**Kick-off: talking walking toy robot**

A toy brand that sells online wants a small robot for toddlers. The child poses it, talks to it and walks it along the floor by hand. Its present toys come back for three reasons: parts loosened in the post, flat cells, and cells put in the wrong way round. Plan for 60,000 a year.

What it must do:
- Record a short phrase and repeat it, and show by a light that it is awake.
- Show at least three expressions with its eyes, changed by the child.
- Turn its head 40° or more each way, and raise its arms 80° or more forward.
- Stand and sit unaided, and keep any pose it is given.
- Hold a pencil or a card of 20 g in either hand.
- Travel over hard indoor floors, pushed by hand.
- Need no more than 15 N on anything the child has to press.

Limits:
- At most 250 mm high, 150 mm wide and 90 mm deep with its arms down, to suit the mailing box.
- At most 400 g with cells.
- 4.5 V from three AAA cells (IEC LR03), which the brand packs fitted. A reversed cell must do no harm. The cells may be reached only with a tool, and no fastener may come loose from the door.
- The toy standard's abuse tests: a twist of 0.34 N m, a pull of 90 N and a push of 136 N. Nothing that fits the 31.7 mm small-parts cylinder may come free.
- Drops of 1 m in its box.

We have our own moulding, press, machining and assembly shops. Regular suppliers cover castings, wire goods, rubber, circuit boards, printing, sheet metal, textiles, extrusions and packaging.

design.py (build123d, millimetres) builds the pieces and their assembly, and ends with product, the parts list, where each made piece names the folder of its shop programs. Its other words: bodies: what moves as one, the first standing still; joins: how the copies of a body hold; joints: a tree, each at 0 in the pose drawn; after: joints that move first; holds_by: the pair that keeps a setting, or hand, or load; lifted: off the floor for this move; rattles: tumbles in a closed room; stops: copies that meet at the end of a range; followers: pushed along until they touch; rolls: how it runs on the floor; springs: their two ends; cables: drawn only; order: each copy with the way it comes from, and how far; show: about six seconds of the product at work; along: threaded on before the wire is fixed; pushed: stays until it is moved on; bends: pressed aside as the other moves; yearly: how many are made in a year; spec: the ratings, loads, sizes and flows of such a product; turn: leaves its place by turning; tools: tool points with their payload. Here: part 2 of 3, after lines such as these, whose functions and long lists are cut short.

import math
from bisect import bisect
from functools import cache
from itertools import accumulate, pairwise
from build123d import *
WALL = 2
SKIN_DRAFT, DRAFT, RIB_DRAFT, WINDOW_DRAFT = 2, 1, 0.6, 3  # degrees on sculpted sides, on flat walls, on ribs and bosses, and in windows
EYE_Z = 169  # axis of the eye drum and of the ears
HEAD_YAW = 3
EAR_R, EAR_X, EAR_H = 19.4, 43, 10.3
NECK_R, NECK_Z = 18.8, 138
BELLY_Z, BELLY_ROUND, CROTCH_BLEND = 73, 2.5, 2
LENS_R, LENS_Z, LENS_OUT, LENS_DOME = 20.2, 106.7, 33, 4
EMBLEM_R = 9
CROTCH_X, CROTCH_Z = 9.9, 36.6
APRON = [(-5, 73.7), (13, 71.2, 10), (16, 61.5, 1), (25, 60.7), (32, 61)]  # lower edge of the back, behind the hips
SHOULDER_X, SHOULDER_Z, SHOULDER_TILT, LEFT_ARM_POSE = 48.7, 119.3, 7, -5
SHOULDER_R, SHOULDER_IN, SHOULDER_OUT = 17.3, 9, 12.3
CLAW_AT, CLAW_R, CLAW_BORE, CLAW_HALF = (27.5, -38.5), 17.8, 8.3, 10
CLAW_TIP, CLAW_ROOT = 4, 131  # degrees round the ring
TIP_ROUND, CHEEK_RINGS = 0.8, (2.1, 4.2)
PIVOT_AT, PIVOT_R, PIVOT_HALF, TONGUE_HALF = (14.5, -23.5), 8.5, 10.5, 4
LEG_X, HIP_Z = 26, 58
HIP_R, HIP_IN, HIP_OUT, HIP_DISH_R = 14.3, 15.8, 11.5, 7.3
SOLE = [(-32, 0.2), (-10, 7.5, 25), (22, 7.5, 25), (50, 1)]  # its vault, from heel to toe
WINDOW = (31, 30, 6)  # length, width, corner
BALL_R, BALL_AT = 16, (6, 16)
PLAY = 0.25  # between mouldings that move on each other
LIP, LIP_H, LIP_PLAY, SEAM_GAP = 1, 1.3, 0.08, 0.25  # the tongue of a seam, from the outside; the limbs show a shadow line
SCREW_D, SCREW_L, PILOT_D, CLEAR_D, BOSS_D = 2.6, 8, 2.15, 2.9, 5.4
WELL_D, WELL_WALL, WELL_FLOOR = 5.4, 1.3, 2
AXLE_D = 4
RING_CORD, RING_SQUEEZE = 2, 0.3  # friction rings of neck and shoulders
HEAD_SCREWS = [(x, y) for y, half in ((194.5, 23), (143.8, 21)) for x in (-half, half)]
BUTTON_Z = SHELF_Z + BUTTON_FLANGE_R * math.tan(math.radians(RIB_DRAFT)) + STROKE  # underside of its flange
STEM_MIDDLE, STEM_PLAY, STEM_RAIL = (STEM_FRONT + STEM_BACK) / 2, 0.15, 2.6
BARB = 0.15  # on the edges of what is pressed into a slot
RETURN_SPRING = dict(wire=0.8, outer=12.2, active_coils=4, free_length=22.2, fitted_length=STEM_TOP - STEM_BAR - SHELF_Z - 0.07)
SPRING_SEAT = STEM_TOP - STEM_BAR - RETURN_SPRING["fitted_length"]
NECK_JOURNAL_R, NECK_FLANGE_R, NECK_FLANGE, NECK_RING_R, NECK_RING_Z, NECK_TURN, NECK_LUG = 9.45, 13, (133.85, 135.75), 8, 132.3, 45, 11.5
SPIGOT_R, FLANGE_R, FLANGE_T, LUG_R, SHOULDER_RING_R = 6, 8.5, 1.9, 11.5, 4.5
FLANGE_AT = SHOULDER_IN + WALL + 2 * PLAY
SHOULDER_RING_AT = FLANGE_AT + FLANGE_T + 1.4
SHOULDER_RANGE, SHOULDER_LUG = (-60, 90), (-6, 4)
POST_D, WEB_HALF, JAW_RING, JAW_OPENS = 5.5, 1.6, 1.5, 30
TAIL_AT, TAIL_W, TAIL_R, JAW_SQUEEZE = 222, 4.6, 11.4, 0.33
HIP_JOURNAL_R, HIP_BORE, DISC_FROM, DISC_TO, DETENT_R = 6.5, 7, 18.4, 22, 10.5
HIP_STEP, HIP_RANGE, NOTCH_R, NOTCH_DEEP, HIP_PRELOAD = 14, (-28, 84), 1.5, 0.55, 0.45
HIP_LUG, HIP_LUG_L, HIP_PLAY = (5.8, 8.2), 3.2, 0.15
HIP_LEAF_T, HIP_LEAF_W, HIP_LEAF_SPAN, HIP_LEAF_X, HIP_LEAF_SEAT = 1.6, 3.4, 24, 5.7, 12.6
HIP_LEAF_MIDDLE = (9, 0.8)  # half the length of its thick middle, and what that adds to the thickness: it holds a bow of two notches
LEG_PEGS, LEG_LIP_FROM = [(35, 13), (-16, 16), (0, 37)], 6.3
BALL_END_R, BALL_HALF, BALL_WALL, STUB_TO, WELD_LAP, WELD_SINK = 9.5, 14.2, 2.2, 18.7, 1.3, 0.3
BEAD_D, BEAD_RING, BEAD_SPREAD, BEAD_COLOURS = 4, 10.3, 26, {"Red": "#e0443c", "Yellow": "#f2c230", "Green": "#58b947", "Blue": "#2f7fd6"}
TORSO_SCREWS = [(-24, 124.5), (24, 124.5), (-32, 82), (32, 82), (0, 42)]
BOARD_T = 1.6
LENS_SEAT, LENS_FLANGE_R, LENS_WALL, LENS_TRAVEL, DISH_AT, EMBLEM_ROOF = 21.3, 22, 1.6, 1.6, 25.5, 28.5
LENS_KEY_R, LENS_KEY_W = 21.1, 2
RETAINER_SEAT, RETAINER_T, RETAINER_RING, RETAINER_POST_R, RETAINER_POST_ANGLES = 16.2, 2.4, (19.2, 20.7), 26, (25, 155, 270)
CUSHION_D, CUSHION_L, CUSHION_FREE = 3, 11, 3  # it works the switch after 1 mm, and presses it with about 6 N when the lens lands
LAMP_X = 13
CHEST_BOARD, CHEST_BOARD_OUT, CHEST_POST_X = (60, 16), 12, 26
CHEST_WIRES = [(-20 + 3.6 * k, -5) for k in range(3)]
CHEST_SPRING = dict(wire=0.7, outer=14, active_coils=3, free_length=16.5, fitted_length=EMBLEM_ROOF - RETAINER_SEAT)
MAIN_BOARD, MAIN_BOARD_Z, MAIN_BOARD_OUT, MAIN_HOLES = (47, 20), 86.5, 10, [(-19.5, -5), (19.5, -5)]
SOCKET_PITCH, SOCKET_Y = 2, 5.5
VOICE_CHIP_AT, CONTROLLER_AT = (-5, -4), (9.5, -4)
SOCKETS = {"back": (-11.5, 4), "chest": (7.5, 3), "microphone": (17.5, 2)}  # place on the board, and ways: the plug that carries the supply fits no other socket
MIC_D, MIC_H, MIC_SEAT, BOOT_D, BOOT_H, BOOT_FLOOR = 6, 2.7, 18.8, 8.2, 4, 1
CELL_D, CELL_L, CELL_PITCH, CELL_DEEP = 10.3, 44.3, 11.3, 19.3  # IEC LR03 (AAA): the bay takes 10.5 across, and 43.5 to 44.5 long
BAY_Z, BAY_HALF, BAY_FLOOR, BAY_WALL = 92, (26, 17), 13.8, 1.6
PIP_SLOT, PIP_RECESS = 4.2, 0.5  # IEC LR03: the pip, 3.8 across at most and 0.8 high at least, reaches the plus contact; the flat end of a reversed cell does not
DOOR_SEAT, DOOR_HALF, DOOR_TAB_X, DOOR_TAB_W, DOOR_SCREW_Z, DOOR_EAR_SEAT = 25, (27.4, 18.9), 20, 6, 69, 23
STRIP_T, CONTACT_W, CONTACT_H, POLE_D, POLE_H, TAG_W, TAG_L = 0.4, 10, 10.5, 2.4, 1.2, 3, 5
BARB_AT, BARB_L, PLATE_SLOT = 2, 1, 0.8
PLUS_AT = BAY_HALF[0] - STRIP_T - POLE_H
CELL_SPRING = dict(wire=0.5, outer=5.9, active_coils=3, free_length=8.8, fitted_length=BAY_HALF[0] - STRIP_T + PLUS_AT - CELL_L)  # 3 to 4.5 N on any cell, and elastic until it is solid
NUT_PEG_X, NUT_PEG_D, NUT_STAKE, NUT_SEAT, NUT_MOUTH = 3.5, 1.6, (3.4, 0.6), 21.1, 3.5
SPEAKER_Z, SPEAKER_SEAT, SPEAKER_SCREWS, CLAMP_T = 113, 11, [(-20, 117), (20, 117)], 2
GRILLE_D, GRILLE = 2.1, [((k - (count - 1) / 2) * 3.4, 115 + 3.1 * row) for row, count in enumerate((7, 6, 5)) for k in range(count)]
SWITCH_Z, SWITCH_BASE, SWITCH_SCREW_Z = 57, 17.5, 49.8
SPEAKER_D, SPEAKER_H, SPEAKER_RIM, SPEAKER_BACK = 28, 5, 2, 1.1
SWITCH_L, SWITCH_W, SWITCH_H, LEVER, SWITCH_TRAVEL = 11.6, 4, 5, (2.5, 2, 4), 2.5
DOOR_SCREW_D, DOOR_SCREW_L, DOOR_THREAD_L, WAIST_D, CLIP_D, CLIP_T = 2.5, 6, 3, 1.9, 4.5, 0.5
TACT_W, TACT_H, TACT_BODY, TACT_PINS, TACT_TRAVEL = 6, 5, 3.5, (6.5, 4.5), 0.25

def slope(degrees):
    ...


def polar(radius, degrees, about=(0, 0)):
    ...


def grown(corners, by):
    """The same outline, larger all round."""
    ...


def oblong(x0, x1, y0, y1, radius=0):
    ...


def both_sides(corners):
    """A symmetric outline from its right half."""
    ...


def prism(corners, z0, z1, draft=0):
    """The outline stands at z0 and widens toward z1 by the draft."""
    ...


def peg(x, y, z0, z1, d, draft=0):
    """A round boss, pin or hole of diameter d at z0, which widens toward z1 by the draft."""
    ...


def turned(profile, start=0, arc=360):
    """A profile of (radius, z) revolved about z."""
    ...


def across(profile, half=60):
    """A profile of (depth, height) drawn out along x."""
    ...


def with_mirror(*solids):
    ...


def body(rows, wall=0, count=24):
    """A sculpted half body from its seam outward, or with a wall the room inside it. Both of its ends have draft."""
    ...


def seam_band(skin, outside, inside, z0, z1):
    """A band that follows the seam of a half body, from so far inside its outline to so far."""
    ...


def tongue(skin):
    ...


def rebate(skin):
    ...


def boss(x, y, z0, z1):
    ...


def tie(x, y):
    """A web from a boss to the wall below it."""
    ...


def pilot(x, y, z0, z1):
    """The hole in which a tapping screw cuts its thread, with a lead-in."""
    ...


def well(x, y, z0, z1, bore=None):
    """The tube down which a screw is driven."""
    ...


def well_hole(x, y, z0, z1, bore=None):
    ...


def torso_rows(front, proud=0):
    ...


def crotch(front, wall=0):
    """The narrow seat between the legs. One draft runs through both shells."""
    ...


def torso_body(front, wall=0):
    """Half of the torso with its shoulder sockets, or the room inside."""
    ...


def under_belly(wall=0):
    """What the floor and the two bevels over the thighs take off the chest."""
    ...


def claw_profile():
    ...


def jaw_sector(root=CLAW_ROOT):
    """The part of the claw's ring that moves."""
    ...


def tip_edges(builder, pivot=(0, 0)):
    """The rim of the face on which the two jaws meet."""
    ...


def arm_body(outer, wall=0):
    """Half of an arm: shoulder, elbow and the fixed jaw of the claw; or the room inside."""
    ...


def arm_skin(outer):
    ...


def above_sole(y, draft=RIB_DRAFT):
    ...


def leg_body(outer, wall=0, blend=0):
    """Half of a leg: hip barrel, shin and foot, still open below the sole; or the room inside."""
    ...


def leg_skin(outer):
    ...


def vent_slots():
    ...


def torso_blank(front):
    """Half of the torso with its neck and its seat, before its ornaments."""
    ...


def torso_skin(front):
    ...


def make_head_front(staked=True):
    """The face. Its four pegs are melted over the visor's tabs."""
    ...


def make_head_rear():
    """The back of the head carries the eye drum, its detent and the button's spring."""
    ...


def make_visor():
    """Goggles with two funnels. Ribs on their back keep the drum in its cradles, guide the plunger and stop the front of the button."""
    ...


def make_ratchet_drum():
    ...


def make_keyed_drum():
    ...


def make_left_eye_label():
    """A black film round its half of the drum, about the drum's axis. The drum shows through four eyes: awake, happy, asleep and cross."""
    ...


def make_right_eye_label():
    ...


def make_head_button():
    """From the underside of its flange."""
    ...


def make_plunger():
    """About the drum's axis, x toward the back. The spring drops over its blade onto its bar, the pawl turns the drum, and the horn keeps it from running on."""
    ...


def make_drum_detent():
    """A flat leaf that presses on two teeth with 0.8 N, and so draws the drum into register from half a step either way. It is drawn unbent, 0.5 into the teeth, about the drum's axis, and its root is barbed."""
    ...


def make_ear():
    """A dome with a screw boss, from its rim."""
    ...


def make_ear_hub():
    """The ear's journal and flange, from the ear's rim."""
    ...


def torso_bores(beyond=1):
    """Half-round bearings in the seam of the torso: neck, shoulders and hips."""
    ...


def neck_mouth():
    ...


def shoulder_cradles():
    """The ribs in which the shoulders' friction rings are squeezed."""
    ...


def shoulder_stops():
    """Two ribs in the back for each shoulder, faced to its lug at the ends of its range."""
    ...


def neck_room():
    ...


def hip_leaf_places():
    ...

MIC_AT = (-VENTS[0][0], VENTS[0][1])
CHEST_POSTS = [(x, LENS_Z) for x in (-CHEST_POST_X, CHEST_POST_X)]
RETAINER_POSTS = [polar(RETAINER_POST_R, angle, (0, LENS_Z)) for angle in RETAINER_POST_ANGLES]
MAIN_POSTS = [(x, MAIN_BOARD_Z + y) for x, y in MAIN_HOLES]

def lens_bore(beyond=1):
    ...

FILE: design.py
def make_torso_front():
    bosses = [*((x, y, 0) for x, y in TORSO_SCREWS), *((x, y, CHEST_BOARD_OUT) for x, y in CHEST_POSTS), *((x, y, MAIN_BOARD_OUT) for x, y in MAIN_POSTS)]
    hip_stops = [prism(oblong(-3.5, 3.5, HIP_Z + y - 1.1, HIP_Z + y + 1.1), 0, 28, RIB_DRAFT) for y in (-sum(HIP_LUG) / 2, sum(HIP_LUG) / 2)]
    leaf_seats = [prism(oblong(math.copysign(2.8, x), math.copysign(12, x), y - 2 - 0.4 * (y > HIP_Z), y + 2.4), HIP_LEAF_SEAT, 28, RIB_DRAFT) for x, y in hip_leaf_places()]
    leaf_pockets = [prism(oblong(x - HIP_LEAF_W / 2, x + HIP_LEAF_W / 2, y - HIP_LEAF_T / 2 - 0.1, y + HIP_LEAF_T / 2 + 0.1), HIP_LEAF_SEAT + (8 if y > HIP_Z else 3), HIP_LEAF_SEAT - 1, RIB_DRAFT) for x, y in hip_leaf_places()]
    reliefs = [prism(oblong(x - 3.2, x + HIP_LEAF_W / 2 + 0.3, *sorted((y, y + math.copysign(3, HIP_Z - y)))), HIP_LEAF_SEAT + 0.9, HIP_LEAF_SEAT - 1, RIB_DRAFT) for x, y in hip_leaf_places() if x > 0]
    microphone = Pos(MIC_AT) * turned([(0, MIC_SEAT + 2), (2.7, MIC_SEAT + 2), (2.8, MIC_SEAT), (BOOT_D / 2 - 0.25, MIC_SEAT), (BOOT_D / 2 - 0.15, MIC_SEAT - BOOT_H - 1), (0, MIC_SEAT - BOOT_H - 1)])
    pilots = [pilot(x, y, z, 12.5 if y < HIP_Z else 16 if abs(x) > 30 else 19.5) for x, y, z in bosses] + [pilot(*at, RETAINER_SEAT, RETAINER_SEAT + 6.4) for at in RETAINER_POSTS]
    key = prism(oblong(-LENS_KEY_W / 2, LENS_KEY_W / 2, LENS_Z - RETAINER_POST_R + 2, LENS_Z - LENS_KEY_R), RETAINER_SEAT + 0.8, LENS_SEAT + 2.5, RIB_DRAFT)  # keeps the lens upright
    with BuildPart() as room:
        add(torso_body(True, WALL))
        add(under_belly(WALL), mode=Mode.SUBTRACT)
        add(crotch(True, WALL))
        add([*(boss(*at, 28) for at in bosses), *(boss(*at, RETAINER_SEAT, 28) for at in RETAINER_POSTS), tie(*TORSO_SCREWS[-1]), *shoulder_cradles(), *hip_stops, *leaf_seats], mode=Mode.SUBTRACT)
        add([peg(0, LENS_Z, LENS_SEAT, 28, 2 * LENS_FLANGE_R + 1, DRAFT), peg(*MIC_AT, MIC_SEAT - BOOT_H, 28, BOOT_D + 2.4, DRAFT)], mode=Mode.SUBTRACT)
    with BuildPart() as front:
        add([torso_skin(True), tongue(torso_blank(False))])
        add([room.part, neck_room()], mode=Mode.SUBTRACT)
        add([lens_bore(), peg(0, LENS_Z, LENS_SEAT, 15, 2 * (LENS_FLANGE_R + PLAY), DRAFT), *vent_slots(), *torso_bores(), neck_mouth(), microphone, *leaf_pockets, *with_mirror(*reliefs), *pilots], mode=Mode.SUBTRACT)
        add(key)
    return front.part


def door_outline(by=0):
    (x, y), ear = DOOR_HALF, 4.3
    return grown(both_sides([(ear, DOOR_SCREW_Z - ear, ear - 0.1), (ear, BAY_Z - y, 0.8), (x, BAY_Z - y, 1.5), (x, BAY_Z + y, 1.5)]), by)


def apron_cut():
    return across([*APRON, (APRON[-1][0], 30), (APRON[0][0], 30)])


def switch_slot():
    return prism(oblong(-2.4 - SWITCH_TRAVEL / 2, 2.4 + SWITCH_TRAVEL / 2, SWITCH_Z - 2.2, SWITCH_Z + 2.2, 0.6), 23, 28, DRAFT)


CONTACTS = [(side, BAY_Z + side * CELL_PITCH * at, at > 0) for side in (-1, 1) for at in (-0.5, 1)]  # side of the bay, height, and whether it is an end contact
POLES = [(BAY_Z + k * CELL_PITCH, 1 if k else -1) for k in (-1, 0, 1)]  # height of each cell, and the side of its plus pole


def bay_pocket():
    """The room of three AAA cells, with the slots of their contacts. Each plus contact lies back between two ribs, and each spring comes through a wide notch."""
    x, y = BAY_HALF
    rib, notch = PLUS_AT - PIP_RECESS, CELL_SPRING["outer"] / 2 + 0.5
    with BuildPart() as bay:
        add(prism(grown(oblong(-rib, rib, BAY_Z - y, BAY_Z + y), (BAY_FLOOR - CELL_DEEP) * slope(RIB_DRAFT)), BAY_FLOOR, 26, RIB_DRAFT))
        for height, plus in POLES:
            slot = [(BAY_FLOOR, PIP_SLOT / 2 - 0.05), (DOOR_SEAT - 1.5, PIP_SLOT / 2 + 0.05), (26, PIP_SLOT / 2 + 1.2)]
            add(Pos(plus * rib, height) * across([*slot, *((z, -v) for z, v in slot[::-1])], x - rib - 0.6))
            add(prism(oblong(-plus * (rib - 1), -plus * (x - 0.6), height - notch, height + notch), BAY_FLOOR, 26, RIB_DRAFT))
        for side, height, end in CONTACTS:
            half = (CONTACT_W + (0 if end else CELL_PITCH)) / 2 + 0.06
            lip = [(x, half), (x - STRIP_T + 0.02, half), (x - STRIP_T + 0.02, half - 0.5), (x - PLATE_SLOT, half - 1.2)]  # it pinches the plate's edge
            add(prism([(side * u, height + way * v) for way in (1, -1) for u, v in lip[::way]], BAY_FLOOR, BAY_FLOOR + 2.8))
            add(prism(oblong(side * (x - PLATE_SLOT), side * x, height - half, height + half), BAY_FLOOR + 2.8, 26, RIB_DRAFT))
            if end:
                add(prism(oblong(side * (x - PLATE_SLOT), side * x, height - TAG_W / 2 - 0.2, height + TAG_W / 2 + 0.2), BAY_FLOOR - 3, BAY_FLOOR))
        add([Pos(0, BAY_Z + k * CELL_PITCH / 2) * across([(BAY_FLOOR - 1, -1.3), (BAY_FLOOR + 2.3, -0.5), (BAY_FLOOR + 2.3, 0.5), (BAY_FLOOR - 1, 1.3)], 18) for k in (-1, 1)], mode=Mode.SUBTRACT)
    return bay.part


def tab_pockets(y0=-3, y1=0, top=26):
    """Where the door's tabs go down, and beyond the door's edge where they hook under the shell."""
    edge, half = BAY_Z + DOOR_HALF[1], DOOR_TAB_W / 2 + 0.3
    return with_mirror(prism(oblong(DOOR_TAB_X - half, DOOR_TAB_X + half, edge + y0, edge + y1), DOOR_SEAT - 2.6, top))


@cache
def torso_rear_moulding():
    """The back holds the battery bay, the speaker and the slide switch."""
    x, y = BAY_HALF
    floor = across([(-3, BELLY_Z + 0.2), (30, BELLY_Z - 0.2), (30, BELLY_Z + WALL + 0.2), (-3, BELLY_Z + WALL - 0.2)])
    bay = [prism(oblong(-x - BAY_WALL, x + BAY_WALL, BELLY_Z + 0.5, BAY_Z + y + BAY_WALL, 1), BAY_FLOOR - BAY_WALL, 29, RIB_DRAFT), prism(door_outline(BAY_WALL), DOOR_SEAT - BAY_WALL, 29, DRAFT)]
    bay += with_mirror(prism(oblong(x, TORSO_SCREWS[3][0], TORSO_SCREWS[3][1] - 2.8, TORSO_SCREWS[3][1] + 2.8), BAY_FLOOR - 1, 29, RIB_DRAFT))  # webs to the screw wells beside it
    rim = SPEAKER_D / 2
    speaker = Pos(0, SPEAKER_Z) * turned([(rim + 1.4, SPEAKER_SEAT - 0.9), (rim + 1.7, 29), (rim - 1.2, 29), (rim - 0.9, SPEAKER_SEAT), (rim + 0.15, SPEAKER_SEAT), (rim + 0.3, SPEAKER_SEAT - 0.9)], -90)
    switch_ends = with_mirror(prism(oblong(SWITCH_L / 2 - 0.8, 9, SWITCH_Z - 3.4, SWITCH_Z + 3.4), SWITCH_BASE + 0.1, 27, RIB_DRAFT))
    bosses = [*((*at, SPEAKER_SEAT - SPEAKER_BACK) for at in SPEAKER_SCREWS), (0, SWITCH_SCREW_Z, SWITCH_BASE)]
    with BuildPart() as room:
        add(torso_body(False, WALL))
        add([floor, crotch(False).split(Plane.XZ.offset(-BELLY_Z - 1), Keep.TOP), prism(oblong(-CROTCH_X, CROTCH_X, 50, BELLY_Z + 1), -3, 0)], mode=Mode.SUBTRACT)
        add(crotch(False, WALL))
        add([*bay, speaker, peg(0, DOOR_SCREW_Z, NUT_SEAT - 2, 29, 11, DRAFT), *switch_ends], mode=Mode.SUBTRACT)
        add([*(well(*at, 0, 29) for at in TORSO_SCREWS), *(boss(*at, 29) for at in bosses), *shoulder_cradles(), *shoulder_stops()], mode=Mode.SUBTRACT)
    with BuildPart() as collar:
        add(neck_room())
        lug = Rot(0, 180 - NECK_TURN, 0) * prism(oblong(-NECK_LUG, NECK_LUG, 120, 150), 0, 25)
        add(with_mirror((prism(oblong(NECK_FLANGE_R + PLAY, NECK_R, 130, 140), 0, 15, RIB_DRAFT) - lug).solid()), mode=Mode.SUBTRACT)  # the neck's stops, faced to its lug
    nut = [polar(2.95, 30 + 60 * k, (0, DOOR_SCREW_Z)) for k in range(6)]
    with BuildPart() as door_room:
        add([bay_pocket(), prism(door_outline(), DOOR_SEAT, 30, DRAFT), peg(0, DOOR_SCREW_Z, DOOR_EAR_SEAT, 26, 8.2, DRAFT)])
        add([prism(nut, NUT_SEAT - 2.4, NUT_SEAT), peg(0, DOOR_SCREW_Z, 20, 24, NUT_MOUTH), peg(0, DOOR_SCREW_Z, DOOR_EAR_SEAT - CLIP_T - 0.15, 24, WELL_D)])
        add([*tab_pockets(), *tab_pockets(0, 2.6, DOOR_SEAT - 0.2)])
    switch = prism(oblong(-SWITCH_L / 2 - 0.1, SWITCH_L / 2 + 0.1, SWITCH_Z - SWITCH_W / 2 - 0.1, SWITCH_Z + SWITCH_W / 2 + 0.1), SWITCH_BASE + SWITCH_H, SWITCH_BASE - 1, RIB_DRAFT)
    grille = [peg(x, y, 22.5, 29, GRILLE_D) for x, y in GRILLE]
    with BuildPart() as rear:
        add(torso_skin(False))
        add(rebate(torso_blank(False)), mode=Mode.SUBTRACT)
        add([room.part, collar.part], mode=Mode.SUBTRACT)
        add([door_room.part, switch, switch_slot(), *grille, *torso_bores(), neck_mouth(), *(well_hole(*at, 0, 30) for at in TORSO_SCREWS), *(pilot(*at, 24) for at in bosses)], mode=Mode.SUBTRACT)
    return rear.part


def make_torso_rear(staked=True):
    """Two pegs are melted over the door's nut."""
    under, (head, high) = NUT_SEAT - 2, NUT_STAKE
    with BuildPart() as rear:
        add(torso_rear_moulding())
        for x in (-NUT_PEG_X, NUT_PEG_X):
            add(peg(x, DOOR_SCREW_Z, under, under - (high if staked else high * (head / NUT_PEG_D) ** 2), head if staked else NUT_PEG_D))
    return rear.part


def door_tabs():
    edge = BAY_Z + DOOR_HALF[1]
    return [oblong(x - DOOR_TAB_W / 2, x + DOOR_TAB_W / 2, edge - 2.6, edge + 1.9) for x in (-DOOR_TAB_X, DOOR_TAB_X)]


def make_battery_door():
    """Flush with the back: two tabs hook under the shell, and a screw holds the ear."""
    with BuildPart() as door:
        add(body(torso_rows(False), 0, 28))
        add(prism(door_outline(-PLAY), 30, DOOR_SEAT), mode=Mode.INTERSECT)
        add(peg(0, DOOR_SCREW_Z, DOOR_EAR_SEAT, DOOR_SEAT + 0.5, 7.7, DRAFT))
        for tab in door_tabs():
            add(prism(tab, DOOR_SEAT - 1.7, DOOR_SEAT - 0.3))
            add(prism([*tab[:2], (tab[2][0], tab[0][1] + 2.6 - PLAY), (tab[3][0], tab[0][1] + 2.6 - PLAY)], DOOR_SEAT - 1, DOOR_SEAT + 0.5))
        add([peg(0, DOOR_SCREW_Z, DOOR_EAR_SEAT + 1.6, 30, WELL_D, DRAFT), peg(0, DOOR_SCREW_Z, 20, 26, CLEAR_D)], mode=Mode.SUBTRACT)
    return door.part


def make_chest_lens():
    """A clear dome with rings on its inside, from the face of its flange."""
    top, bore, dish = LENS_OUT - LENS_SEAT, LENS_R - LENS_WALL, DISH_AT - LENS_SEAT
    roof = lambda r: top - LENS_WALL - LENS_DOME * (r / LENS_R) ** 2
    rings = [corner for k in range(8) for r in [EMBLEM_R + 0.6 + k] for corner in ((r, roof(r) - 0.3), (r + 0.3, roof(r + 0.3)))]
    with BuildPart() as lens:
        with BuildSketch(Plane.XZ):
            with BuildLine():
                ThreePointArc((0, top), (LENS_R / 2, top - LENS_DOME / 4), (LENS_R - 0.15, top - LENS_DOME))
                Polyline((LENS_R - 0.15, top - LENS_DOME), (LENS_R, 0), (LENS_FLANGE_R, 0), (LENS_FLANGE_R, -LENS_WALL), (bore + 0.3, -LENS_WALL), (bore, dish - 2), (bore, dish), (bore - 0.6, dish), (bore - 0.7, roof(bore - 0.7)),
                         *rings[::-1], (EMBLEM_R, roof(EMBLEM_R)), (0, roof(0)), (0, top))
            make_face()
        revolve(axis=Axis.Z)
        fillet(lens.edges().filter_by(lambda edge: abs(edge.center().Z - top + LENS_DOME) < 0.01), 0.8)
        add(prism(oblong(-LENS_KEY_W / 2 - PLAY, LENS_KEY_W / 2 + PLAY, -LENS_FLANGE_R - 1, 0.35 - LENS_KEY_R), -LENS_WALL - 1, 1), mode=Mode.SUBTRACT)  # the notch for its key
    return lens.part


def make_emblem_backing():
    """The emblem, with a thin dish that the lamps shine through, a cup for the spring and a socket for the switch's cushion; from the spring's seat."""
    dish, roof, bore, rim = DISH_AT - RETAINER_SEAT, EMBLEM_ROOF - RETAINER_SEAT, EMBLEM_R - 1.6, LENS_R - LENS_WALL - 0.05
    skirt, mouth, grip = LENS_SEAT - LENS_WALL - RETAINER_SEAT, roof - CUSHION_L + CUSHION_FREE, CUSHION_D / 2 - 0.15
    socket = [(grip + 1.3, roof), (grip + 1.2, mouth), (grip + 0.4, mouth), (grip + 0.08, mouth + 0.5), (grip, roof), (0, roof)]
    with BuildPart() as backing:
        add(turned([(0, roof + 2.1), (4, roof + 2.1, 15), (EMBLEM_R - 0.1, roof + 1.4, 1), (EMBLEM_R, dish), (rim - 0.3, dish), (rim, dish - 0.3), (rim, dish - 1.9), (rim - 1.4, dish - 1.9), (rim - 1.5, dish - 1.1),
                    (EMBLEM_R, dish - 1.1), (EMBLEM_R - 0.1, skirt), (bore + 0.1, skirt), (bore - 0.1, roof), *socket]))
        add(prism(oblong(rim - 0.55, rim + 1, -6, 6), dish - 3, dish + 1), mode=Mode.SUBTRACT)  # a flat for the gate, under the lens's ledge
    return backing.part


def make_lens_retainer():
    """Screwed to three posts of the chest. The lens lands on its ring, the spring stands round its collar, and the lamps shine through its windows; from the spring's seat."""
    (inner, outer), stop = RETAINER_RING, LENS_SEAT - LENS_WALL - LENS_TRAVEL - RETAINER_SEAT
    collar, tip = CHEST_SPRING["outer"] / 2 - CHEST_SPRING["wire"] - 0.2, RETAINER_POST_R + 3.2
    with BuildPart() as retainer:
        add(turned([(collar - 1.2, -RETAINER_T), (outer + 0.6, -RETAINER_T), (outer + 0.6, 0), (outer + 0.05, 0), (outer, stop), (inner, stop), (inner - 0.05, 0),
                    (collar, 0), (collar - 0.3, 1.2), (collar - 1.1, 1.2), (collar - 1.2, 0)], 10))
        add([Rot(0, 0, angle) * prism([(outer - 2, -6), (tip, -2.9, 2.9), (tip, 2.9, 2.9), (outer - 2, 6)], -RETAINER_T, 0) for angle in RETAINER_POST_ANGLES])
        add(with_mirror(prism(oblong(LAMP_X - 4, LAMP_X + 4, -7.5, 7.5, 3.5), -3, 1)), mode=Mode.SUBTRACT)
        add([peg(*polar(RETAINER_POST_R, angle), -3, 1, CLEAR_D) for angle in RETAINER_POST_ANGLES], mode=Mode.SUBTRACT)
    return retainer.part


def make_speaker_clamp():
    """A ring on the speaker's rim, with two ears."""
    (x, y), rim = SPEAKER_SCREWS[1], SPEAKER_D / 2
    with BuildPart() as clamp:
        with BuildSketch():
            Circle(rim + 1.2)
            with Locations((0, y - SPEAKER_Z)):
                SlotCenterToCenter(2 * x, 7)
            Circle(rim - 1.8, mode=Mode.SUBTRACT)
            with Locations((-x, y - SPEAKER_Z), (x, y - SPEAKER_Z)):
                Circle(CLEAR_D / 2, mode=Mode.SUBTRACT)
        extrude(amount=CLAMP_T)
    return clamp.part


def make_switch_clamp():
    """Holds the slide switch in its ribs, about the switch's middle."""
    screw = SWITCH_SCREW_Z - SWITCH_Z
    with BuildPart() as clamp:
        add(prism(both_sides([(3.2, screw - 2.6, 2.4), (3.2, -4.5, 1), (7.3, -4, 1), (7.3, 3.2, 1)]), 0, 1.6))
        add(peg(0, screw, 1, 2.6, 5))
        add([prism(oblong(-3.6, 3.6, -1.1, 1.1, 0.5), -1, 3), peg(0, screw, -1, 3, CLEAR_D)], mode=Mode.SUBTRACT)
    return clamp.part


def make_switch_cap():
    """From the top of the switch."""
    with BuildPart() as cap:
        add(prism(oblong(-3.6, 3.6, -3.3, 3.3, 0.6), 0.1, 1.3))
        add(prism(oblong(-2.15, 2.15, -1.9, 1.9, 0.5), LEVER[2] + 1, 1, DRAFT))
        add(prism(oblong(-LEVER[0] / 2 + 0.02, LEVER[0] / 2 - 0.02, -LEVER[1] / 2, LEVER[1] / 2), -1, LEVER[2]), mode=Mode.SUBTRACT)
    return cap.part


def contact_outline(half):
    """Each edge has a barb that bites into its slot."""
    return both_sides([(half, 0, 0.6), (half, BARB_AT - BARB_L), (half + BARB, BARB_AT), (half, BARB_AT + BARB), (half, CONTACT_H, 0.6)])


def contact_plate(cells):
    """The plate of a battery contact, y up from the bay's floor, with an embossed pole for each cell: bare it meets a pip, or it centres a spring."""
    pole = lambda z: Pos(0, CELL_DEEP - BAY_FLOOR, z) * turned([(0, 0), (POLE_D / 2 + POLE_H, 0), (POLE_D / 2, POLE_H), (0, POLE_H)])
    with BuildPart() as plate:
        add(prism(contact_outline(max(cells) + CONTACT_W / 2), 0, STRIP_T))
        add([Pos(x, 0) * pole(STRIP_T) for x in cells])
        add([Pos(x, 0) * pole(0) for x in cells], mode=Mode.SUBTRACT)
    return plate.part


def make_bridge_contact():
    return contact_plate((-CELL_PITCH / 2, CELL_PITCH / 2))


def make_end_contact():
    with BuildPart() as contact:
        add(contact_plate((0,)))
        add(prism([(-TAG_W / 2, 0.5), (-TAG_W / 2, -TAG_L, 1.2), (TAG_W / 2, -TAG_L, 1.2), (TAG_W / 2, 0.5)], 0, STRIP_T))
        add(peg(0, 1.5 - TAG_L, -1, 1, 1.2), mode=Mode.SUBTRACT)
    return contact.part


def socket_pins(x, ways):
    return [(x + (k - (ways - 1) / 2) * SOCKET_PITCH, SOCKET_Y) for k in range(ways)]


def bare_board(size, holes):
    with BuildPart() as board:
        with BuildSketch():
            RectangleRounded(*size, 1.5)
            for d, places in holes.items():
                with Locations(*places):
                    Circle(d / 2, mode=Mode.SUBTRACT)
        extrude(amount=BOARD_T)
    return board.part


def make_main_board():
    """Voice chip and controller."""
    return bare_board(MAIN_BOARD, {CLEAR_D: MAIN_HOLES, 0.75: [pin for socket in SOCKETS.values() for pin in socket_pins(*socket)]})


def make_chest_board():
    """Push switch and two lamps."""
    return bare_board(CHEST_BOARD, {CLEAR_D: [(-CHEST_POST_X, 0), (CHEST_POST_X, 0)], 1.1: [(s * TACT_PINS[0] / 2, t * TACT_PINS[1] / 2) for s in (-1, 1) for t in (-1, 1)], 0.6: CHEST_WIRES})


# ---------------------------------------------------------------- arms
CLAW_PEG = polar((CLAW_R + CLAW_BORE) / 2, CLAW_TIP - 30, CLAW_AT)


def jaw_stop():
    """A rib from the claw's ring, whose end the jaw's tail meets."""
    return Pos(PIVOT_AT) * Rot(0, 0, TAIL_AT + JAW_OPENS) * prism(oblong(TAIL_R - 2, TAIL_R - 0.2, 0.03, 8.5), 0, 12, RIB_DRAFT)


def tongue_room():
    return peg(*PIVOT_AT, TONGUE_HALF, -3, 2 * (PIVOT_R + PLAY), WINDOW_DRAFT)


@cache
def make_right_arm_outer():
    squeezed = WEB_HALF + JAW_RING - JAW_SQUEEZE
    with BuildPart() as room:
        add(arm_body(True, WALL))
        add([boss(0, 0, 0, 14), peg(*CLAW_PEG, 0, 12, 2.6, RIB_DRAFT), jaw_stop()], mode=Mode.SUBTRACT)
    with BuildPart() as arm:
        add([arm_skin(True), tongue(arm_body(True))])
        add(room.part, mode=Mode.SUBTRACT)
        add(tongue_room(), mode=Mode.SUBTRACT)
        add(Pos(PIVOT_AT) * turned([(0, -WEB_HALF - 0.05), (POST_D / 2 - 0.3, -WEB_HALF - 0.05), (POST_D / 2, -WEB_HALF + 0.3), (POST_D / 2, squeezed), (4.3, squeezed), (4.4, PIVOT_HALF - 1), (0, PIVOT_HALF - 1)]))  # the jaw's post
        add(Pos(CLAW_PEG) * turned([(0, 1), (1.2, 1), (1.2, -2.1), (0.9, -2.5), (0, -2.5)]))
        add([pilot(0, 0, 0, 9.5), pilot(*PIVOT_AT, -WEB_HALF - 0.05, PIVOT_HALF - WALL)], mode=Mode.SUBTRACT)
    return arm.part


@cache
def make_left_arm_inner():
    """It carries the shoulder's spigot, with a flange, a stop lug and the groove of a friction ring."""
    back, end = FLANGE_AT + FLANGE_T, SHOULDER_RING_AT + 1.3
    with BuildPart() as room:
        add(arm_body(False, WALL))
        add([well(0, 0, 0, 12), jaw_stop(), Pos(CLAW_PEG) * Rot(0, 0, CLAW_TIP - 30) * prism(oblong(-4, 4, -2.3, 2.3), 0, 12, RIB_DRAFT)], mode=Mode.SUBTRACT)
    with BuildPart() as arm:
        add(arm_skin(False))
        add(room.part, mode=Mode.SUBTRACT)
        add([rebate(arm_body(False)), seam_band(arm_body(False), -2, WALL, -1, SEAM_GAP), tongue_room()], mode=Mode.SUBTRACT)
        add(well(*PIVOT_AT, WEB_HALF + 0.05, PIVOT_HALF - 1))
        add(turned([(0, SHOULDER_IN - 1), (SPIGOT_R, SHOULDER_IN - 1), (SPIGOT_R, FLANGE_AT), (FLANGE_R, FLANGE_AT), (FLANGE_R, back), (SHOULDER_RING_R, back), (SHOULDER_RING_R, end), (SHOULDER_RING_R + 0.6, end),
                    (SHOULDER_RING_R + 0.6, end + 0.6), (SHOULDER_RING_R, end + 1.2), (0, end + 1.2)], 90))
        add(prism(oblong(SPIGOT_R - 1, LUG_R + 1, *SHOULDER_LUG), FLANGE_AT, back) & peg(0, 0, 0, end, 2 * LUG_R))
        add([well_hole(0, 0, 0, 20), well_hole(*PIVOT_AT, WEB_HALF + 0.05, 12), peg(*CLAW_PEG, 7.5, -1, 2.4, RIB_DRAFT)], mode=Mode.SUBTRACT)
    return arm.part


def make_left_arm_outer():
    return mirror(make_right_arm_outer(), Plane.YZ)


def make_right_arm_inner():
    return mirror(make_left_arm_inner(), Plane.YZ)


JAW_OPENING = (CLAW_TIP + CLAW_ROOT) / 2 + 180  # the way that its hollow opens


def jaw_hollow():
    """About the jaw's pivot."""
    half = CLAW_HALF - WALL - 0.3
    with BuildPart() as hollow:
        add(turned([(0, -half - 1), (CLAW_R - WALL - 0.3, -half - 1), (CLAW_R - WALL - 0.3, half + 1), (0, half + 1)]))
        add(prism(oblong(0, 60, -20, 20), -half - 1, half + 1))
        add(Plane.YZ * prism(oblong(-7.2, 11, -half + 0.3, half - 0.3, 1.5), -20, 55, RIB_DRAFT), mode=Mode.INTERSECT)
    return Pos(Vector(CLAW_AT) - Vector(PIVOT_AT)) * Rot(0, 0, JAW_OPENING) * hollow.part.solid()


def make_jaw():
    """The moving half of a claw, about its pivot. The tongue between the cheeks has a tail that meets a stop."""
    thick, rim = TONGUE_HALF - 0.2, PIVOT_R - 0.1
    with BuildPart() as jaw:
        with Locations(-Vector(PIVOT_AT)):
            add(Pos(CLAW_AT) * turned(claw_profile(), 240))
            add(prism(grown(jaw_sector(CLAW_ROOT - 3), -0.03 - 12 * slope(DRAFT)), 12, 0, DRAFT), mode=Mode.INTERSECT)
        fillet(tip_edges(jaw, PIVOT_AT), TIP_ROUND)
        add(peg(0, 0, thick, 12, 2 * (PIVOT_R + PLAY), DRAFT), mode=Mode.SUBTRACT)
        add([peg(0, 0, thick, 0, 2 * rim - 0.1, DRAFT), Rot(0, 0, TAIL_AT) * prism([(rim - 2, -TAIL_W), (TAIL_R - 1, -TAIL_W, 0.8), (TAIL_R, 0), (rim - 2, 0)], 0, 2)])
        add([peg(0, 0, WEB_HALF, thick + 0.1, 2 * rim - 3.2, DRAFT), peg(0, 0, -1, 3, POST_D + 0.3)], mode=Mode.SUBTRACT)
        mirror(about=Plane.XY)
        add(jaw_hollow(), mode=Mode.SUBTRACT)
    return jaw.part


# ---------------------------------------------------------------- legs
def leg_half(outer, inner):
    """What both halves of a leg share: a sole vaulted in its rim, with the window and a socket for the ball or roller."""
    sole = prism([*SOLE, *((x, y + WALL, *rest) for x, y, *rest in SOLE[::-1])], 0, 30, RIB_DRAFT)
    x, half, wide, deep = BALL_AT[0], WINDOW[0] / 2, WINDOW[1] / 2, STUB_TO + (4.3 if outer else 1.5)
    with BuildPart() as room:
        add(leg_body(outer, WALL))
        add([sole, peg(*BALL_AT, BALL_HALF + 0.4, 30, AXLE_D + 3.4, RIB_DRAFT), *inner], mode=Mode.SUBTRACT)
    with BuildPart() as leg:
        add([leg_skin(outer), *([tongue(leg_body(outer)) & above_sole(LEG_LIP_FROM, 0)] if outer else [])])
        add(room.part, mode=Mode.SUBTRACT)
        add(Plane.XZ * prism([(x - half - 0.2, -2), (x + half + 0.2, -2), (x + half - 0.2, wide, WINDOW[2]), (x - half + 0.2, wide, WINDOW[2])], -SOLE[1][1] - WALL - 0.6, -SOLE[1][1] + 1.5), mode=Mode.SUBTRACT)
        add(Pos(BALL_AT) * turned([(0, BALL_HALF), (AXLE_D / 2 + 1, BALL_HALF), (AXLE_D / 2 + PLAY, BALL_HALF + 0.8), (AXLE_D / 2 + 0.16, deep), (0, deep)]), mode=Mode.SUBTRACT)
    return leg.part


@cache
def make_right_leg_outer():
    with BuildPart() as leg:
        add(leg_half(True, [boss(0, HIP_Z, 0, 14), *(peg(*at, 0, 30, 3.6, RIB_DRAFT) for at in LEG_PEGS)]))
        add([Pos(at) * turned([(0, 1), (1.3, 1), (1.3, -2.5), (0.9, -3), (0, -3)]) for at in LEG_PEGS])
        add(pilot(0, HIP_Z, 0, 8.7), mode=Mode.SUBTRACT)
    return leg.part


@cache
def make_left_leg_inner():
    """It carries the hip's spigot, with a notched disc and a stop lug."""
    steps = range(HIP_RANGE[0], HIP_RANGE[1] + 1, HIP_STEP)
    with BuildPart() as leg:
        add(leg_half(False, [well(0, HIP_Z, 0, 18, HIP_BORE), *(peg(*at, 0, 30, 5.2, RIB_DRAFT) for at in LEG_PEGS)]))
        add([rebate(leg_body(False)) & above_sole(LEG_LIP_FROM - 0.3, 0), seam_band(leg_body(False), -3, WALL + 0.3, -1, SEAM_GAP)], mode=Mode.SUBTRACT)
        with Locations((0, HIP_Z)):
            add(turned([(0, HIP_IN - 1), (HIP_JOURNAL_R, HIP_IN - 1), (HIP_JOURNAL_R, DISC_FROM), (DETENT_R, DISC_FROM), (DETENT_R - 0.05, DISC_TO), (0, DISC_TO)], 180))
            add(turned(oblong(*HIP_LUG, DISC_TO - 1, DISC_TO + HIP_LUG_L), 90 - HIP_RANGE[0], 180 - HIP_RANGE[1] + HIP_RANGE[0]))
            add([peg(*polar(DETENT_R + NOTCH_R - NOTCH_DEEP, -step), DISC_FROM - 0.5, DISC_TO + 1, 2 * NOTCH_R, RIB_DRAFT) for step in steps], mode=Mode.SUBTRACT)
        add([well_hole(0, HIP_Z, 0, 26, HIP_BORE), *(peg(*at, 11, -1, 2.8, RIB_DRAFT) for at in LEG_PEGS)], mode=Mode.SUBTRACT)
    return leg.part


def make_left_leg_outer():
    return mirror(make_right_leg_outer(), Plane.YZ)


def make_right_leg_inner():
    return mirror(make_left_leg_inner(), Plane.YZ)


def make_hip_detent():
    """A bridge that bears on its two ends and is located by two legs. Its middle is thicker, and its nose drops into the hip's notches. x forward from the hip's axis."""
    half, extra = HIP_LEAF_MIDDLE
    back, face, leg, nose = HIP_LEAF_SEAT, HIP_LEAF_SEAT - HIP_LEAF_T, (HIP_LEAF_SPAN + HIP_LEAF_T) / 2, NOTCH_R - 0.2
    side = [(face, leg + 1.1, 0.8), (back, leg + 1.1), (back, leg), (back + 2.5, leg - 0.25, 0.4), (back + 2.5, leg - HIP_LEAF_T, 0.4), (back, leg - HIP_LEAF_T), (back, half, 0.5), (back + extra, half - extra)]
    with BuildPart() as detent:
        add(prism([*side, *((c[0], -c[1], *c[2:]) for c in side[::-1])], -HIP_LEAF_W / 2, HIP_LEAF_W / 2))
        add(peg(DETENT_R - NOTCH_DEEP - HIP_PRELOAD + nose, 0, -HIP_LEAF_W / 2, HIP_LEAF_W / 2, 2 * nose))
    return detent.part


def barrel_half(tongued):
    """Half of the rattle ball or of the roller, from its seam, with a stub axle. The ridge on the tongue melts, and the weld then closes the seam."""
    bore, floor, lap = BALL_R - BALL_WALL, BALL_HALF - BALL_WALL, BALL_R - BALL_WALL / 2
    end = WELD_SINK + 0.1 - WELD_LAP
    ridge = [(bore + 0.2, end), (bore + 0.45, -WELD_LAP), (bore + 0.55, -WELD_LAP), (bore + 0.8, end)]
    seam = [(bore, end), *ridge, (lap - 0.03, end), (lap - 0.03, WELD_SINK), (BALL_R, WELD_SINK)] if tongued else [(bore, WELD_LAP), (lap, WELD_LAP), (lap, 0), (BALL_R, 0)]
    with BuildPart() as half:
        add(turned([(0, floor), (BALL_END_R - 1, floor, 1), (bore - 0.2, 6.7, 10), *seam, (BALL_R - 0.2, 7.6, 12), (BALL_END_R, BALL_HALF, 2.5), (AXLE_D / 2, BALL_HALF),
                    (AXLE_D / 2 - 0.05, STUB_TO - 0.4), (AXLE_D / 2 - 0.4, STUB_TO), (0, STUB_TO)]))
    return half.part


def make_ball_cup():
    return barrel_half(False)


def make_ball_cap():
    return barrel_half(True)


def make_roller_cup():
    return barrel_half(False)


def make_roller_cap():
    return barrel_half(True)

def coil(spring):
    """A coil spring is drawn as the tube that it fills."""
    with BuildPart() as tube:
        add(turned(oblong(spring["outer"] / 2 - spring["wire"], spring["outer"] / 2, 0, spring["fitted_length"])))
    return tube.part


def make_return_spring():
    return coil(RETURN_SPRING)


def make_chest_spring():
    return coil(CHEST_SPRING)


def make_cell_spring():
    return coil(CELL_SPRING)


# ---------------------------------------------------------------- bought parts
def pan_head(d, length, head, high, point):
    with BuildPart() as screw:
        add(turned([(0, -length), (point[0], -length), (d / 2, point[1] - length), (d / 2, 0), (head / 2, 0), (head / 2, high, 1.1), (0, high)]))
        add([Rot(0, 0, turn) * (Plane.XZ * prism(both_sides([(0.4, high - 1.4), (1.5, high + 0.1)]), -0.3, 0.3)) for turn in (0, 90)], mode=Mode.SUBTRACT)
    return screw.part


def make_screw():
    return pan_head(SCREW_D, SCREW_L, 4.9, 2.15, (0.25, 2.1))


def make_door_screw():
    """A captive screw: between head and thread its shank is a plain waist."""
    with BuildPart() as screw:
        add(pan_head(DOOR_SCREW_D, DOOR_SCREW_L, 5, 2.1, (0.95, 0.3)))
        add(turned(oblong(WAIST_D / 2, DOOR_SCREW_D / 2 + 0.1, DOOR_THREAD_L - DOOR_SCREW_L, 0)), mode=Mode.SUBTRACT)
    return screw.part


def make_door_nut():
    with BuildPart() as nut:
        with BuildSketch():
            RegularPolygon(2.5, 6, major_radius=False)
            Circle(1.25, mode=Mode.SUBTRACT)
        extrude(amount=2)
    return nut.part


def make_screw_retainer():
    """An E-clip on the door screw's waist, under the door: the thread's shoulder meets it, so that the screw stays with the door and lifts it."""
    with BuildPart() as clip:
        add(turned(oblong(WAIST_D / 2, CLIP_D / 2, 0, CLIP_T)))
        add(prism(oblong(0, CLIP_D, -0.85, 0.85), -1, 1), mode=Mode.SUBTRACT)
    return clip.part


def o_ring(bore, cord):
    with BuildPart() as ring:
        Torus((bore + cord) / 2, cord / 2)
    return ring.part


def make_neck_ring():
    return o_ring(2 * NECK_RING_R, RING_CORD)


def make_shoulder_ring():
    return o_ring(2 * SHOULDER_RING_R, RING_CORD)


def make_jaw_ring():
    return o_ring(POST_D, JAW_RING)


def make_cell():
    with BuildPart() as cell:
        add(turned([(0, 0), (CELL_D / 2, 0, 0.5), (CELL_D / 2, CELL_L - 1.2, 0.5), (1.85, CELL_L - 1.2), (1.85, CELL_L), (0, CELL_L)]))
    return cell.part


def make_speaker():
    """Its rim lies on z = 0, and the sound goes to +z."""
    rim = SPEAKER_D / 2
    with BuildPart() as speaker:
        add(turned([(0, -SPEAKER_H), (6.75, -SPEAKER_H, 0.5), (6.75, -3.1), (11.4, -3.1), (11.7, -SPEAKER_BACK), (rim, -SPEAKER_BACK), (rim, 0), (rim - SPEAKER_RIM, 0), (rim - SPEAKER_RIM, -0.5), (4.9, -1.8), (2.5, -0.8, 4), (0, -0.8)]))
        add(prism(oblong(-2.6, 2.6, -10.7, -7.1), -3.7, -3))  # solder pads
    return speaker.part


def make_microphone():
    with BuildPart() as capsule:
        add(turned([(0, 0), (MIC_D / 2, 0, 0.15), (MIC_D / 2, MIC_H, 0.25), (0, MIC_H)]))
        add([peg(x, 0, -0.2, 0.1, 1.3) for x in (-1.1, 1.1)])
    return capsule.part


def make_microphone_boot():
    """A rubber cup, from its seat."""
    with BuildPart() as boot:
        add(turned([(1.5, 0), (BOOT_D / 2, 0, 0.5), (BOOT_D / 2, BOOT_H), (MIC_D / 2 + 0.2, BOOT_H), (MIC_D / 2 - 0.1, BOOT_H - 0.4), (MIC_D / 2 - 0.1, BOOT_FLOOR), (1.5, BOOT_FLOOR)]))
    return boot.part


def make_switch_cushion():
    with BuildPart() as cushion:
        add(peg(0, 0, 0, CUSHION_L, CUSHION_D))
    return cushion.part


def make_bead():
    with BuildPart() as bead:
        Sphere(BEAD_D / 2)
    return bead.part


def make_slide_switch():
    with BuildPart() as switch:
        add(prism(oblong(-SWITCH_L / 2, SWITCH_L / 2, -SWITCH_W / 2, SWITCH_W / 2), 0, SWITCH_H))
        add(prism(grown(oblong(-(LEVER[0] + SWITCH_TRAVEL) / 2, (LEVER[0] + SWITCH_TRAVEL) / 2, -LEVER[1] / 2 - 0.1, LEVER[1] / 2 + 0.1), 0), SWITCH_H - 1, SWITCH_H + 1), mode=Mode.SUBTRACT)
        add([prism(oblong(x - 0.3, x + 0.3, -0.2, 0.2), -3.2, 0.5) for x in (-2.5, 0, 2.5)])
    return switch.part


def make_switch_lever():
    with BuildPart() as lever:
        add(prism(oblong(-LEVER[0] / 2, LEVER[0] / 2, -LEVER[1] / 2, LEVER[1] / 2), -0.95, LEVER[2]))
    return lever.part


def make_tact_switch():
    with BuildPart() as switch:
        add(prism(oblong(-TACT_W / 2, TACT_W / 2, -TACT_W / 2, TACT_W / 2), 0, TACT_BODY))
        add(peg(0, 0, TACT_BODY - 0.8 - TACT_TRAVEL, TACT_H, 3.7), mode=Mode.SUBTRACT)
        add([prism(oblong(s * (TACT_PINS[0] / 2 - 0.3), s * (TACT_PINS[0] / 2 + 0.1), t * TACT_PINS[1] / 2 - 0.35, t * TACT_PINS[1] / 2 + 0.35), -3.5, 1.3) for s in (-1, 1) for t in (-1, 1)])
    return switch.part


def make_tact_button():
    with BuildPart() as button:
        add(turned([(0, TACT_BODY - 0.8), (1.75, TACT_BODY - 0.8), (1.75, TACT_H, 0.15), (0, TACT_H)]))
    return button.part


def make_lamp():
    """From the face of its board."""
    with BuildPart() as lamp:
        add(prism(oblong(-1.75, 1.75, -1.4, 1.4), 0, 1.9))
    return lamp.part


def chip(length, width, span, high, leads):
    """A small-outline package, from the face of its board. Its leads are drawn as straight strips."""
    with BuildPart() as package:
        add(prism(oblong(-length / 2, length / 2, -width / 2, width / 2), 0.1, high))
        add([prism(oblong(x - 0.2, x + 0.2, -span / 2, span / 2), 0, 0.25) for k in range(leads // 2) for x in [(k - (leads / 2 - 1) / 2) * 1.27]])
    return package.part


def make_voice_chip():
    return chip(17.9, 7.5, 10.3, 2.65, 28)


def make_controller():
    return chip(4.9, 3.9, 6, 1.75, 8)


def socket(ways):
    """JST PH, top entry: a shroud with a key slot, on the board's face."""
    half = (ways - 1) * SOCKET_PITCH / 2 + 1.95
    with BuildPart() as shroud:
        add(prism(oblong(-half, half, -2.8, 1.7), 0, 6))
        add([prism(oblong(0.5 - half, half - 0.5, -2.3, 1.2), 1.2, 7), prism(oblong(1.45 - half, half - 1.45, 0, 3), 2, 7)], mode=Mode.SUBTRACT)
        add([peg(x, 0, -3.4, 0.5, 0.6) for x, _ in socket_pins(0, ways)])
    return shroud.part


def plug(ways):
    """JST PH housing, 0.04 tight between the ends of its shroud."""
    half = (ways - 1) * SOCKET_PITCH / 2 + 1.95
    with BuildPart() as housing:
        add([prism(oblong(0.48 - half, half - 0.48, -2.3, 1.2), 1.2, 6.5), prism(oblong(-half, half, -2.8, 1.7), 6.1, 8), prism(oblong(1.5 - half, half - 1.5, 0, 1.7), 2.1, 6.5)])
    return housing.part


def make_two_way_socket():
    return socket(2)


def make_three_way_socket():
    return socket(3)


def make_four_way_socket():
    return socket(4)


def make_two_way_plug():
    return plug(2)


def make_three_way_plug():
    return plug(3)


def make_four_way_plug():
    return plug(4)


# ---------------------------------------------------------------- places
FRONT, REAR = Location(Plane.XZ), Location(Plane((0, 0, 0), x_dir=(-1, 0, 0), z_dir=(0, 1, 0)))
RIGHT, LEFT = Location(Plane((0, 0, 0), x_dir=(0, -1, 0), z_dir=(-1, 0, 0))), Location(Plane.YZ)
OVER = Rot(0, 180, 0)
SIDES = {"right": -1, "left": 1}
OUTWARD = {-1: RIGHT, 1: LEFT}
HEAD = Rot(0, 0, HEAD_YAW)
EYES = HEAD * Pos(0, 0, EYE_Z)
EAR = {s: EYES * OUTWARD[s] * Pos(0, 0, EAR_X) for s in OUTWARD}
ARM_POSE = {-1: 0, 1: LEFT_ARM_POSE}
ARM = {s: Location((s * SHOULDER_X, 0, SHOULDER_Z), (0, -s * SHOULDER_TILT, 0)) * Rot(-ARM_POSE[s], 0, 0) for s in OUTWARD}
LEG = {s: Pos(s * LEG_X, 0, 0) for s in OUTWARD}
PIVOT = {s: ARM[s] * Pos(0, -PIVOT_AT[0], PIVOT_AT[1]) for s in OUTWARD}
AXLE = {s: LEG[s] * Pos(0, -BALL_AT[0], BALL_AT[1]) for s in OUTWARD}
CHEST = FRONT * Pos(0, LENS_Z, CHEST_BOARD_OUT)
RETAINER = FRONT * Pos(0, LENS_Z, RETAINER_SEAT)
MAIN = REAR * Pos(0, MAIN_BOARD_Z, -MAIN_BOARD_OUT)
SOCKET = {name: MAIN * Pos(x, SOCKET_Y, BOARD_T) for name, (x, _) in SOCKETS.items()}
SWITCH = REAR * Pos(0, SWITCH_Z, SWITCH_BASE)
SLIDER = SWITCH * Pos(-SWITCH_TRAVEL / 2, 0, SWITCH_H)
SPEAKER = REAR * Pos(0, SPEAKER_Z, SPEAKER_SEAT)
MICROPHONE = FRONT * Pos(*MIC_AT, MIC_SEAT - BOOT_FLOOR - MIC_H)
CONTACT = {(side, end): REAR * Location(Plane((side * BAY_HALF[0], height, BAY_FLOOR), x_dir=(0, -side, 0), z_dir=(-side, 0, 0))) for side, height, end in CONTACTS}
CELLS = [Pos(0, CELL_DEEP, height) * OUTWARD[-plus] * Pos(0, 0, PLUS_AT - CELL_L) for height, plus in POLES]
CELL_SPRINGS = [cell * Pos(0, 0, -CELL_SPRING["fitted_length"]) for cell in CELLS]
BEADS = [[AXLE[1] * LEFT * Pos(*polar(BEAD_RING, -90 + k * BEAD_SPREAD), ((row + k) % 4 - 1.5) * (BEAD_D + 0.4)) for k in (-1, 0, 1)] for row in range(4)]
SCREWS = {
    "head": [HEAD * REAR * Pos(x, y, WELL_FLOOR) for x, y in HEAD_SCREWS],
    "torso": [REAR * Pos(x, y, WELL_FLOOR) for x, y in TORSO_SCREWS],
    "retainer": [FRONT * Pos(x, y, RETAINER_SEAT - RETAINER_T) * OVER for x, y in RETAINER_POSTS],
    "chest board": [FRONT * Pos(x, y, CHEST_BOARD_OUT - BOARD_T) * OVER for x, y in CHEST_POSTS],
    "main board": [MAIN * Pos(x, y, BOARD_T) for x, y in MAIN_HOLES],
    "speaker": [REAR * Pos(x, y, SPEAKER_SEAT - SPEAKER_BACK - CLAMP_T) * OVER for x, y in SPEAKER_SCREWS],
    "switch": [REAR * Pos(0, SWITCH_SCREW_Z, SWITCH_BASE - 2.6) * OVER],
    **{f"{side} ear": [EAR[s] * OVER] for side, s in SIDES.items()},
    **{f"{side} arm": [ARM[s] * OUTWARD[-s] * Pos(0, 0, WELL_FLOOR), PIVOT[s] * OUTWARD[-s] * Pos(0, 0, WEB_HALF + 0.05 + WELL_FLOOR)] for side, s in SIDES.items()},
    **{f"{side} leg": [LEG[s] * OUTWARD[-s] * Pos(0, HIP_Z, WELL_FLOOR)] for side, s in SIDES.items()},
}

if __name__ == "__main__":
    screw, ear, ear_hub, jaw, jaw_ring, shoulder_ring, hip_detent = make_screw(), make_ear(), make_ear_hub(), make_jaw(), make_jaw_ring(), make_shoulder_ring(), make_hip_detent()
    bead, cell, cell_spring, bridge_contact, end_contact, lamp = make_bead(), make_cell(), make_cell_spring(), make_bridge_contact(), make_end_contact(), make_lamp()
    assembly = Compound(children=[
        FRONT * make_torso_front(),  # Torso front-1
        REAR * make_torso_rear(),  # Torso rear-1
        REAR * make_battery_door(),  # Battery door-1
        REAR * Pos(0, DOOR_SCREW_Z, DOOR_EAR_SEAT + 1.6) * make_door_screw(),  # Door screw-1
        REAR * Pos(0, DOOR_SCREW_Z, NUT_SEAT - 2) * Rot(0, 0, 30) * make_door_nut(),  # Door nut-1
        REAR * Pos(0, DOOR_SCREW_Z, DOOR_EAR_SEAT - CLIP_T) * make_screw_retainer(),  # Screw retainer-1
        *[place * cell for place in CELLS],  # Cell
        *[CONTACT[side, False] * bridge_contact for side in (-1, 1)],  # Bridge contact
        *[CONTACT[side, True] * end_contact for side in (-1, 1)],  # End contact
        *[place * cell_spring for place in CELL_SPRINGS],  # Cell spring
        FRONT * Pos(0, LENS_Z, LENS_SEAT) * make_chest_lens(),  # Chest lens-1
        RETAINER * make_emblem_backing(),  # Emblem backing-1
        FRONT * Pos(0, LENS_Z, EMBLEM_ROOF - CUSHION_L) * make_switch_cushion(),  # Switch cushion-1
        RETAINER * make_chest_spring(),  # Chest spring-1
        RETAINER * make_lens_retainer(),  # Lens retainer-1
        CHEST * Pos(0, 0, -BOARD_T) * make_chest_board(),  # Chest board-1
        CHEST * make_tact_switch(),  # Tact switch-1
        CHEST * make_tact_button(),  # Tact button-1
        *[CHEST * Pos(s * LAMP_X, 0, 0) * lamp for s in OUTWARD],  # Lamp
        MAIN * make_main_board(),  # Main board-1
        MAIN * Pos(*VOICE_CHIP_AT, BOARD_T) * make_voice_chip(),  # Voice chip-1
        MAIN * Pos(*CONTROLLER_AT, BOARD_T) * make_controller(),  # Controller-1
        SOCKET["microphone"] * make_two_way_socket(),  # Two way socket-1
        SOCKET["microphone"] * make_two_way_plug(),  # Two way plug-1
        SOCKET["chest"] * make_three_way_socket(),  # Three way socket-1
        SOCKET["chest"] * make_three_way_plug(),  # Three way plug-1
        SOCKET["back"] * make_four_way_socket(),  # Four way socket-1
        SOCKET["back"] * make_four_way_plug(),  # Four way plug-1
        MICROPHONE * make_microphone(),  # Microphone-1
        FRONT * Pos(*MIC_AT, MIC_SEAT) * OVER * make_microphone_boot(),  # Microphone boot-1
        SPEAKER * make_speaker(),  # Speaker-1
        SPEAKER * Pos(0, 0, -SPEAKER_BACK - CLAMP_T) * make_speaker_clamp(),  # Speaker clamp-1
        SWITCH * make_slide_switch(),  # Slide switch-1
        SLIDER * make_switch_lever(),  # Switch lever-1
        SLIDER * make_switch_cap(),  # Switch cap-1
        SWITCH * OVER * make_switch_clamp(),  # Switch clamp-1
        *[Pos(s * HIP_LEAF_X, 0, HIP_Z) * RIGHT * hip_detent for s in OUTWARD],  # Hip detent
        HEAD * FRONT * make_head_front(),  # Head front-1
        HEAD * REAR * make_head_rear(),  # Head rear-1
        HEAD * FRONT * make_visor(),  # Visor-1
        EYES * LEFT * make_ratchet_drum(),  # Ratchet drum-1
        EYES * RIGHT * make_keyed_drum(),  # Keyed drum-1
        EYES * LEFT * make_left_eye_label(),  # Left eye label-1
        EYES * RIGHT * make_right_eye_label(),  # Right eye label-1
        EYES * LEFT * make_drum_detent(),  # Drum detent-1
        EYES * LEFT * make_plunger(),  # Plunger-1
        HEAD * Pos(0, 0, BUTTON_Z) * make_head_button(),  # Head button-1
        HEAD * Pos(0, STEM_MIDDLE, SPRING_SEAT) * make_return_spring(),  # Return spring-1
        *[EAR[s] * ear for s in OUTWARD],  # Ear
        *[EAR[s] * ear_hub for s in OUTWARD],  # Ear hub
        Pos(0, 0, NECK_RING_Z) * make_neck_ring(),  # Neck ring-1
        ARM[-1] * RIGHT * make_right_arm_outer(),  # Right arm outer-1
        ARM[-1] * LEFT * make_right_arm_inner(),  # Right arm inner-1
        ARM[1] * LEFT * make_left_arm_outer(),  # Left arm outer-1
        ARM[1] * RIGHT * make_left_arm_inner(),  # Left arm inner-1
        *[PIVOT[s] * RIGHT * jaw for s in OUTWARD],  # Jaw
        *[PIVOT[s] * OUTWARD[s] * Pos(0, 0, WEB_HALF + (JAW_RING - JAW_SQUEEZE) / 2) * jaw_ring for s in OUTWARD],  # Jaw ring
        *[ARM[s] * OUTWARD[-s] * Pos(0, 0, SHOULDER_RING_AT) * shoulder_ring for s in OUTWARD],  # Shoulder ring
        LEG[-1] * RIGHT * make_right_leg_outer(),  # Right leg outer-1
        LEG[-1] * LEFT * make_right_leg_inner(),  # Right leg inner-1
        LEG[1] * LEFT * make_left_leg_outer(),  # Left leg outer-1
        LEG[1] * RIGHT * make_left_leg_inner(),  # Left leg inner-1
        AXLE[-1] * RIGHT * make_roller_cup(),  # Roller cup-1
        AXLE[-1] * LEFT * make_roller_cap(),  # Roller cap-1
        AXLE[1] * LEFT * make_ball_cup(),  # Ball cup-1
        AXLE[1] * RIGHT * make_ball_cap(),  # Ball cap-1
        *[place * bead for place in BEADS[0]],  # Red bead
        *[place * bead for place in BEADS[1]],  # Yellow bead
        *[place * bead for place in BEADS[2]],  # Green bead
        *[place * bead for place in BEADS[3]],  # Blue bead
        *[place * screw for places in SCREWS.values() for place in places],  # Screw
    ])


def point(place, *at):
    return [round(v, 3) for v in (place * Pos(*(at or (0, 0, 0)))).position]


def way(place, *along):
    return [round(v, 5) for v in (place * Pos(*along)).position - place.position]


def copies(name, count):
    return [f"{name}-{k + 1}" for k in range(count)]


def screws(group):
    first = sum(len(SCREWS[name]) for name in list(SCREWS)[: list(SCREWS).index(group)])
    return copies("Screw", first + len(SCREWS[group]))[first:]


def put(names, side=None, travel=40):
    return {"put": names if isinstance(names, list) else [names], **({"from": side, "travel": travel} if side else {})}


def made(material, finish, *names, **words):
    return {name: {"folder": name.lower().replace(" ", "_"), "material": material, "finish": finish, **words} for name in names}


def bought(what, finish, material, grams):
    return {"bought": what, "finish": finish, "material": material, "grams": grams}
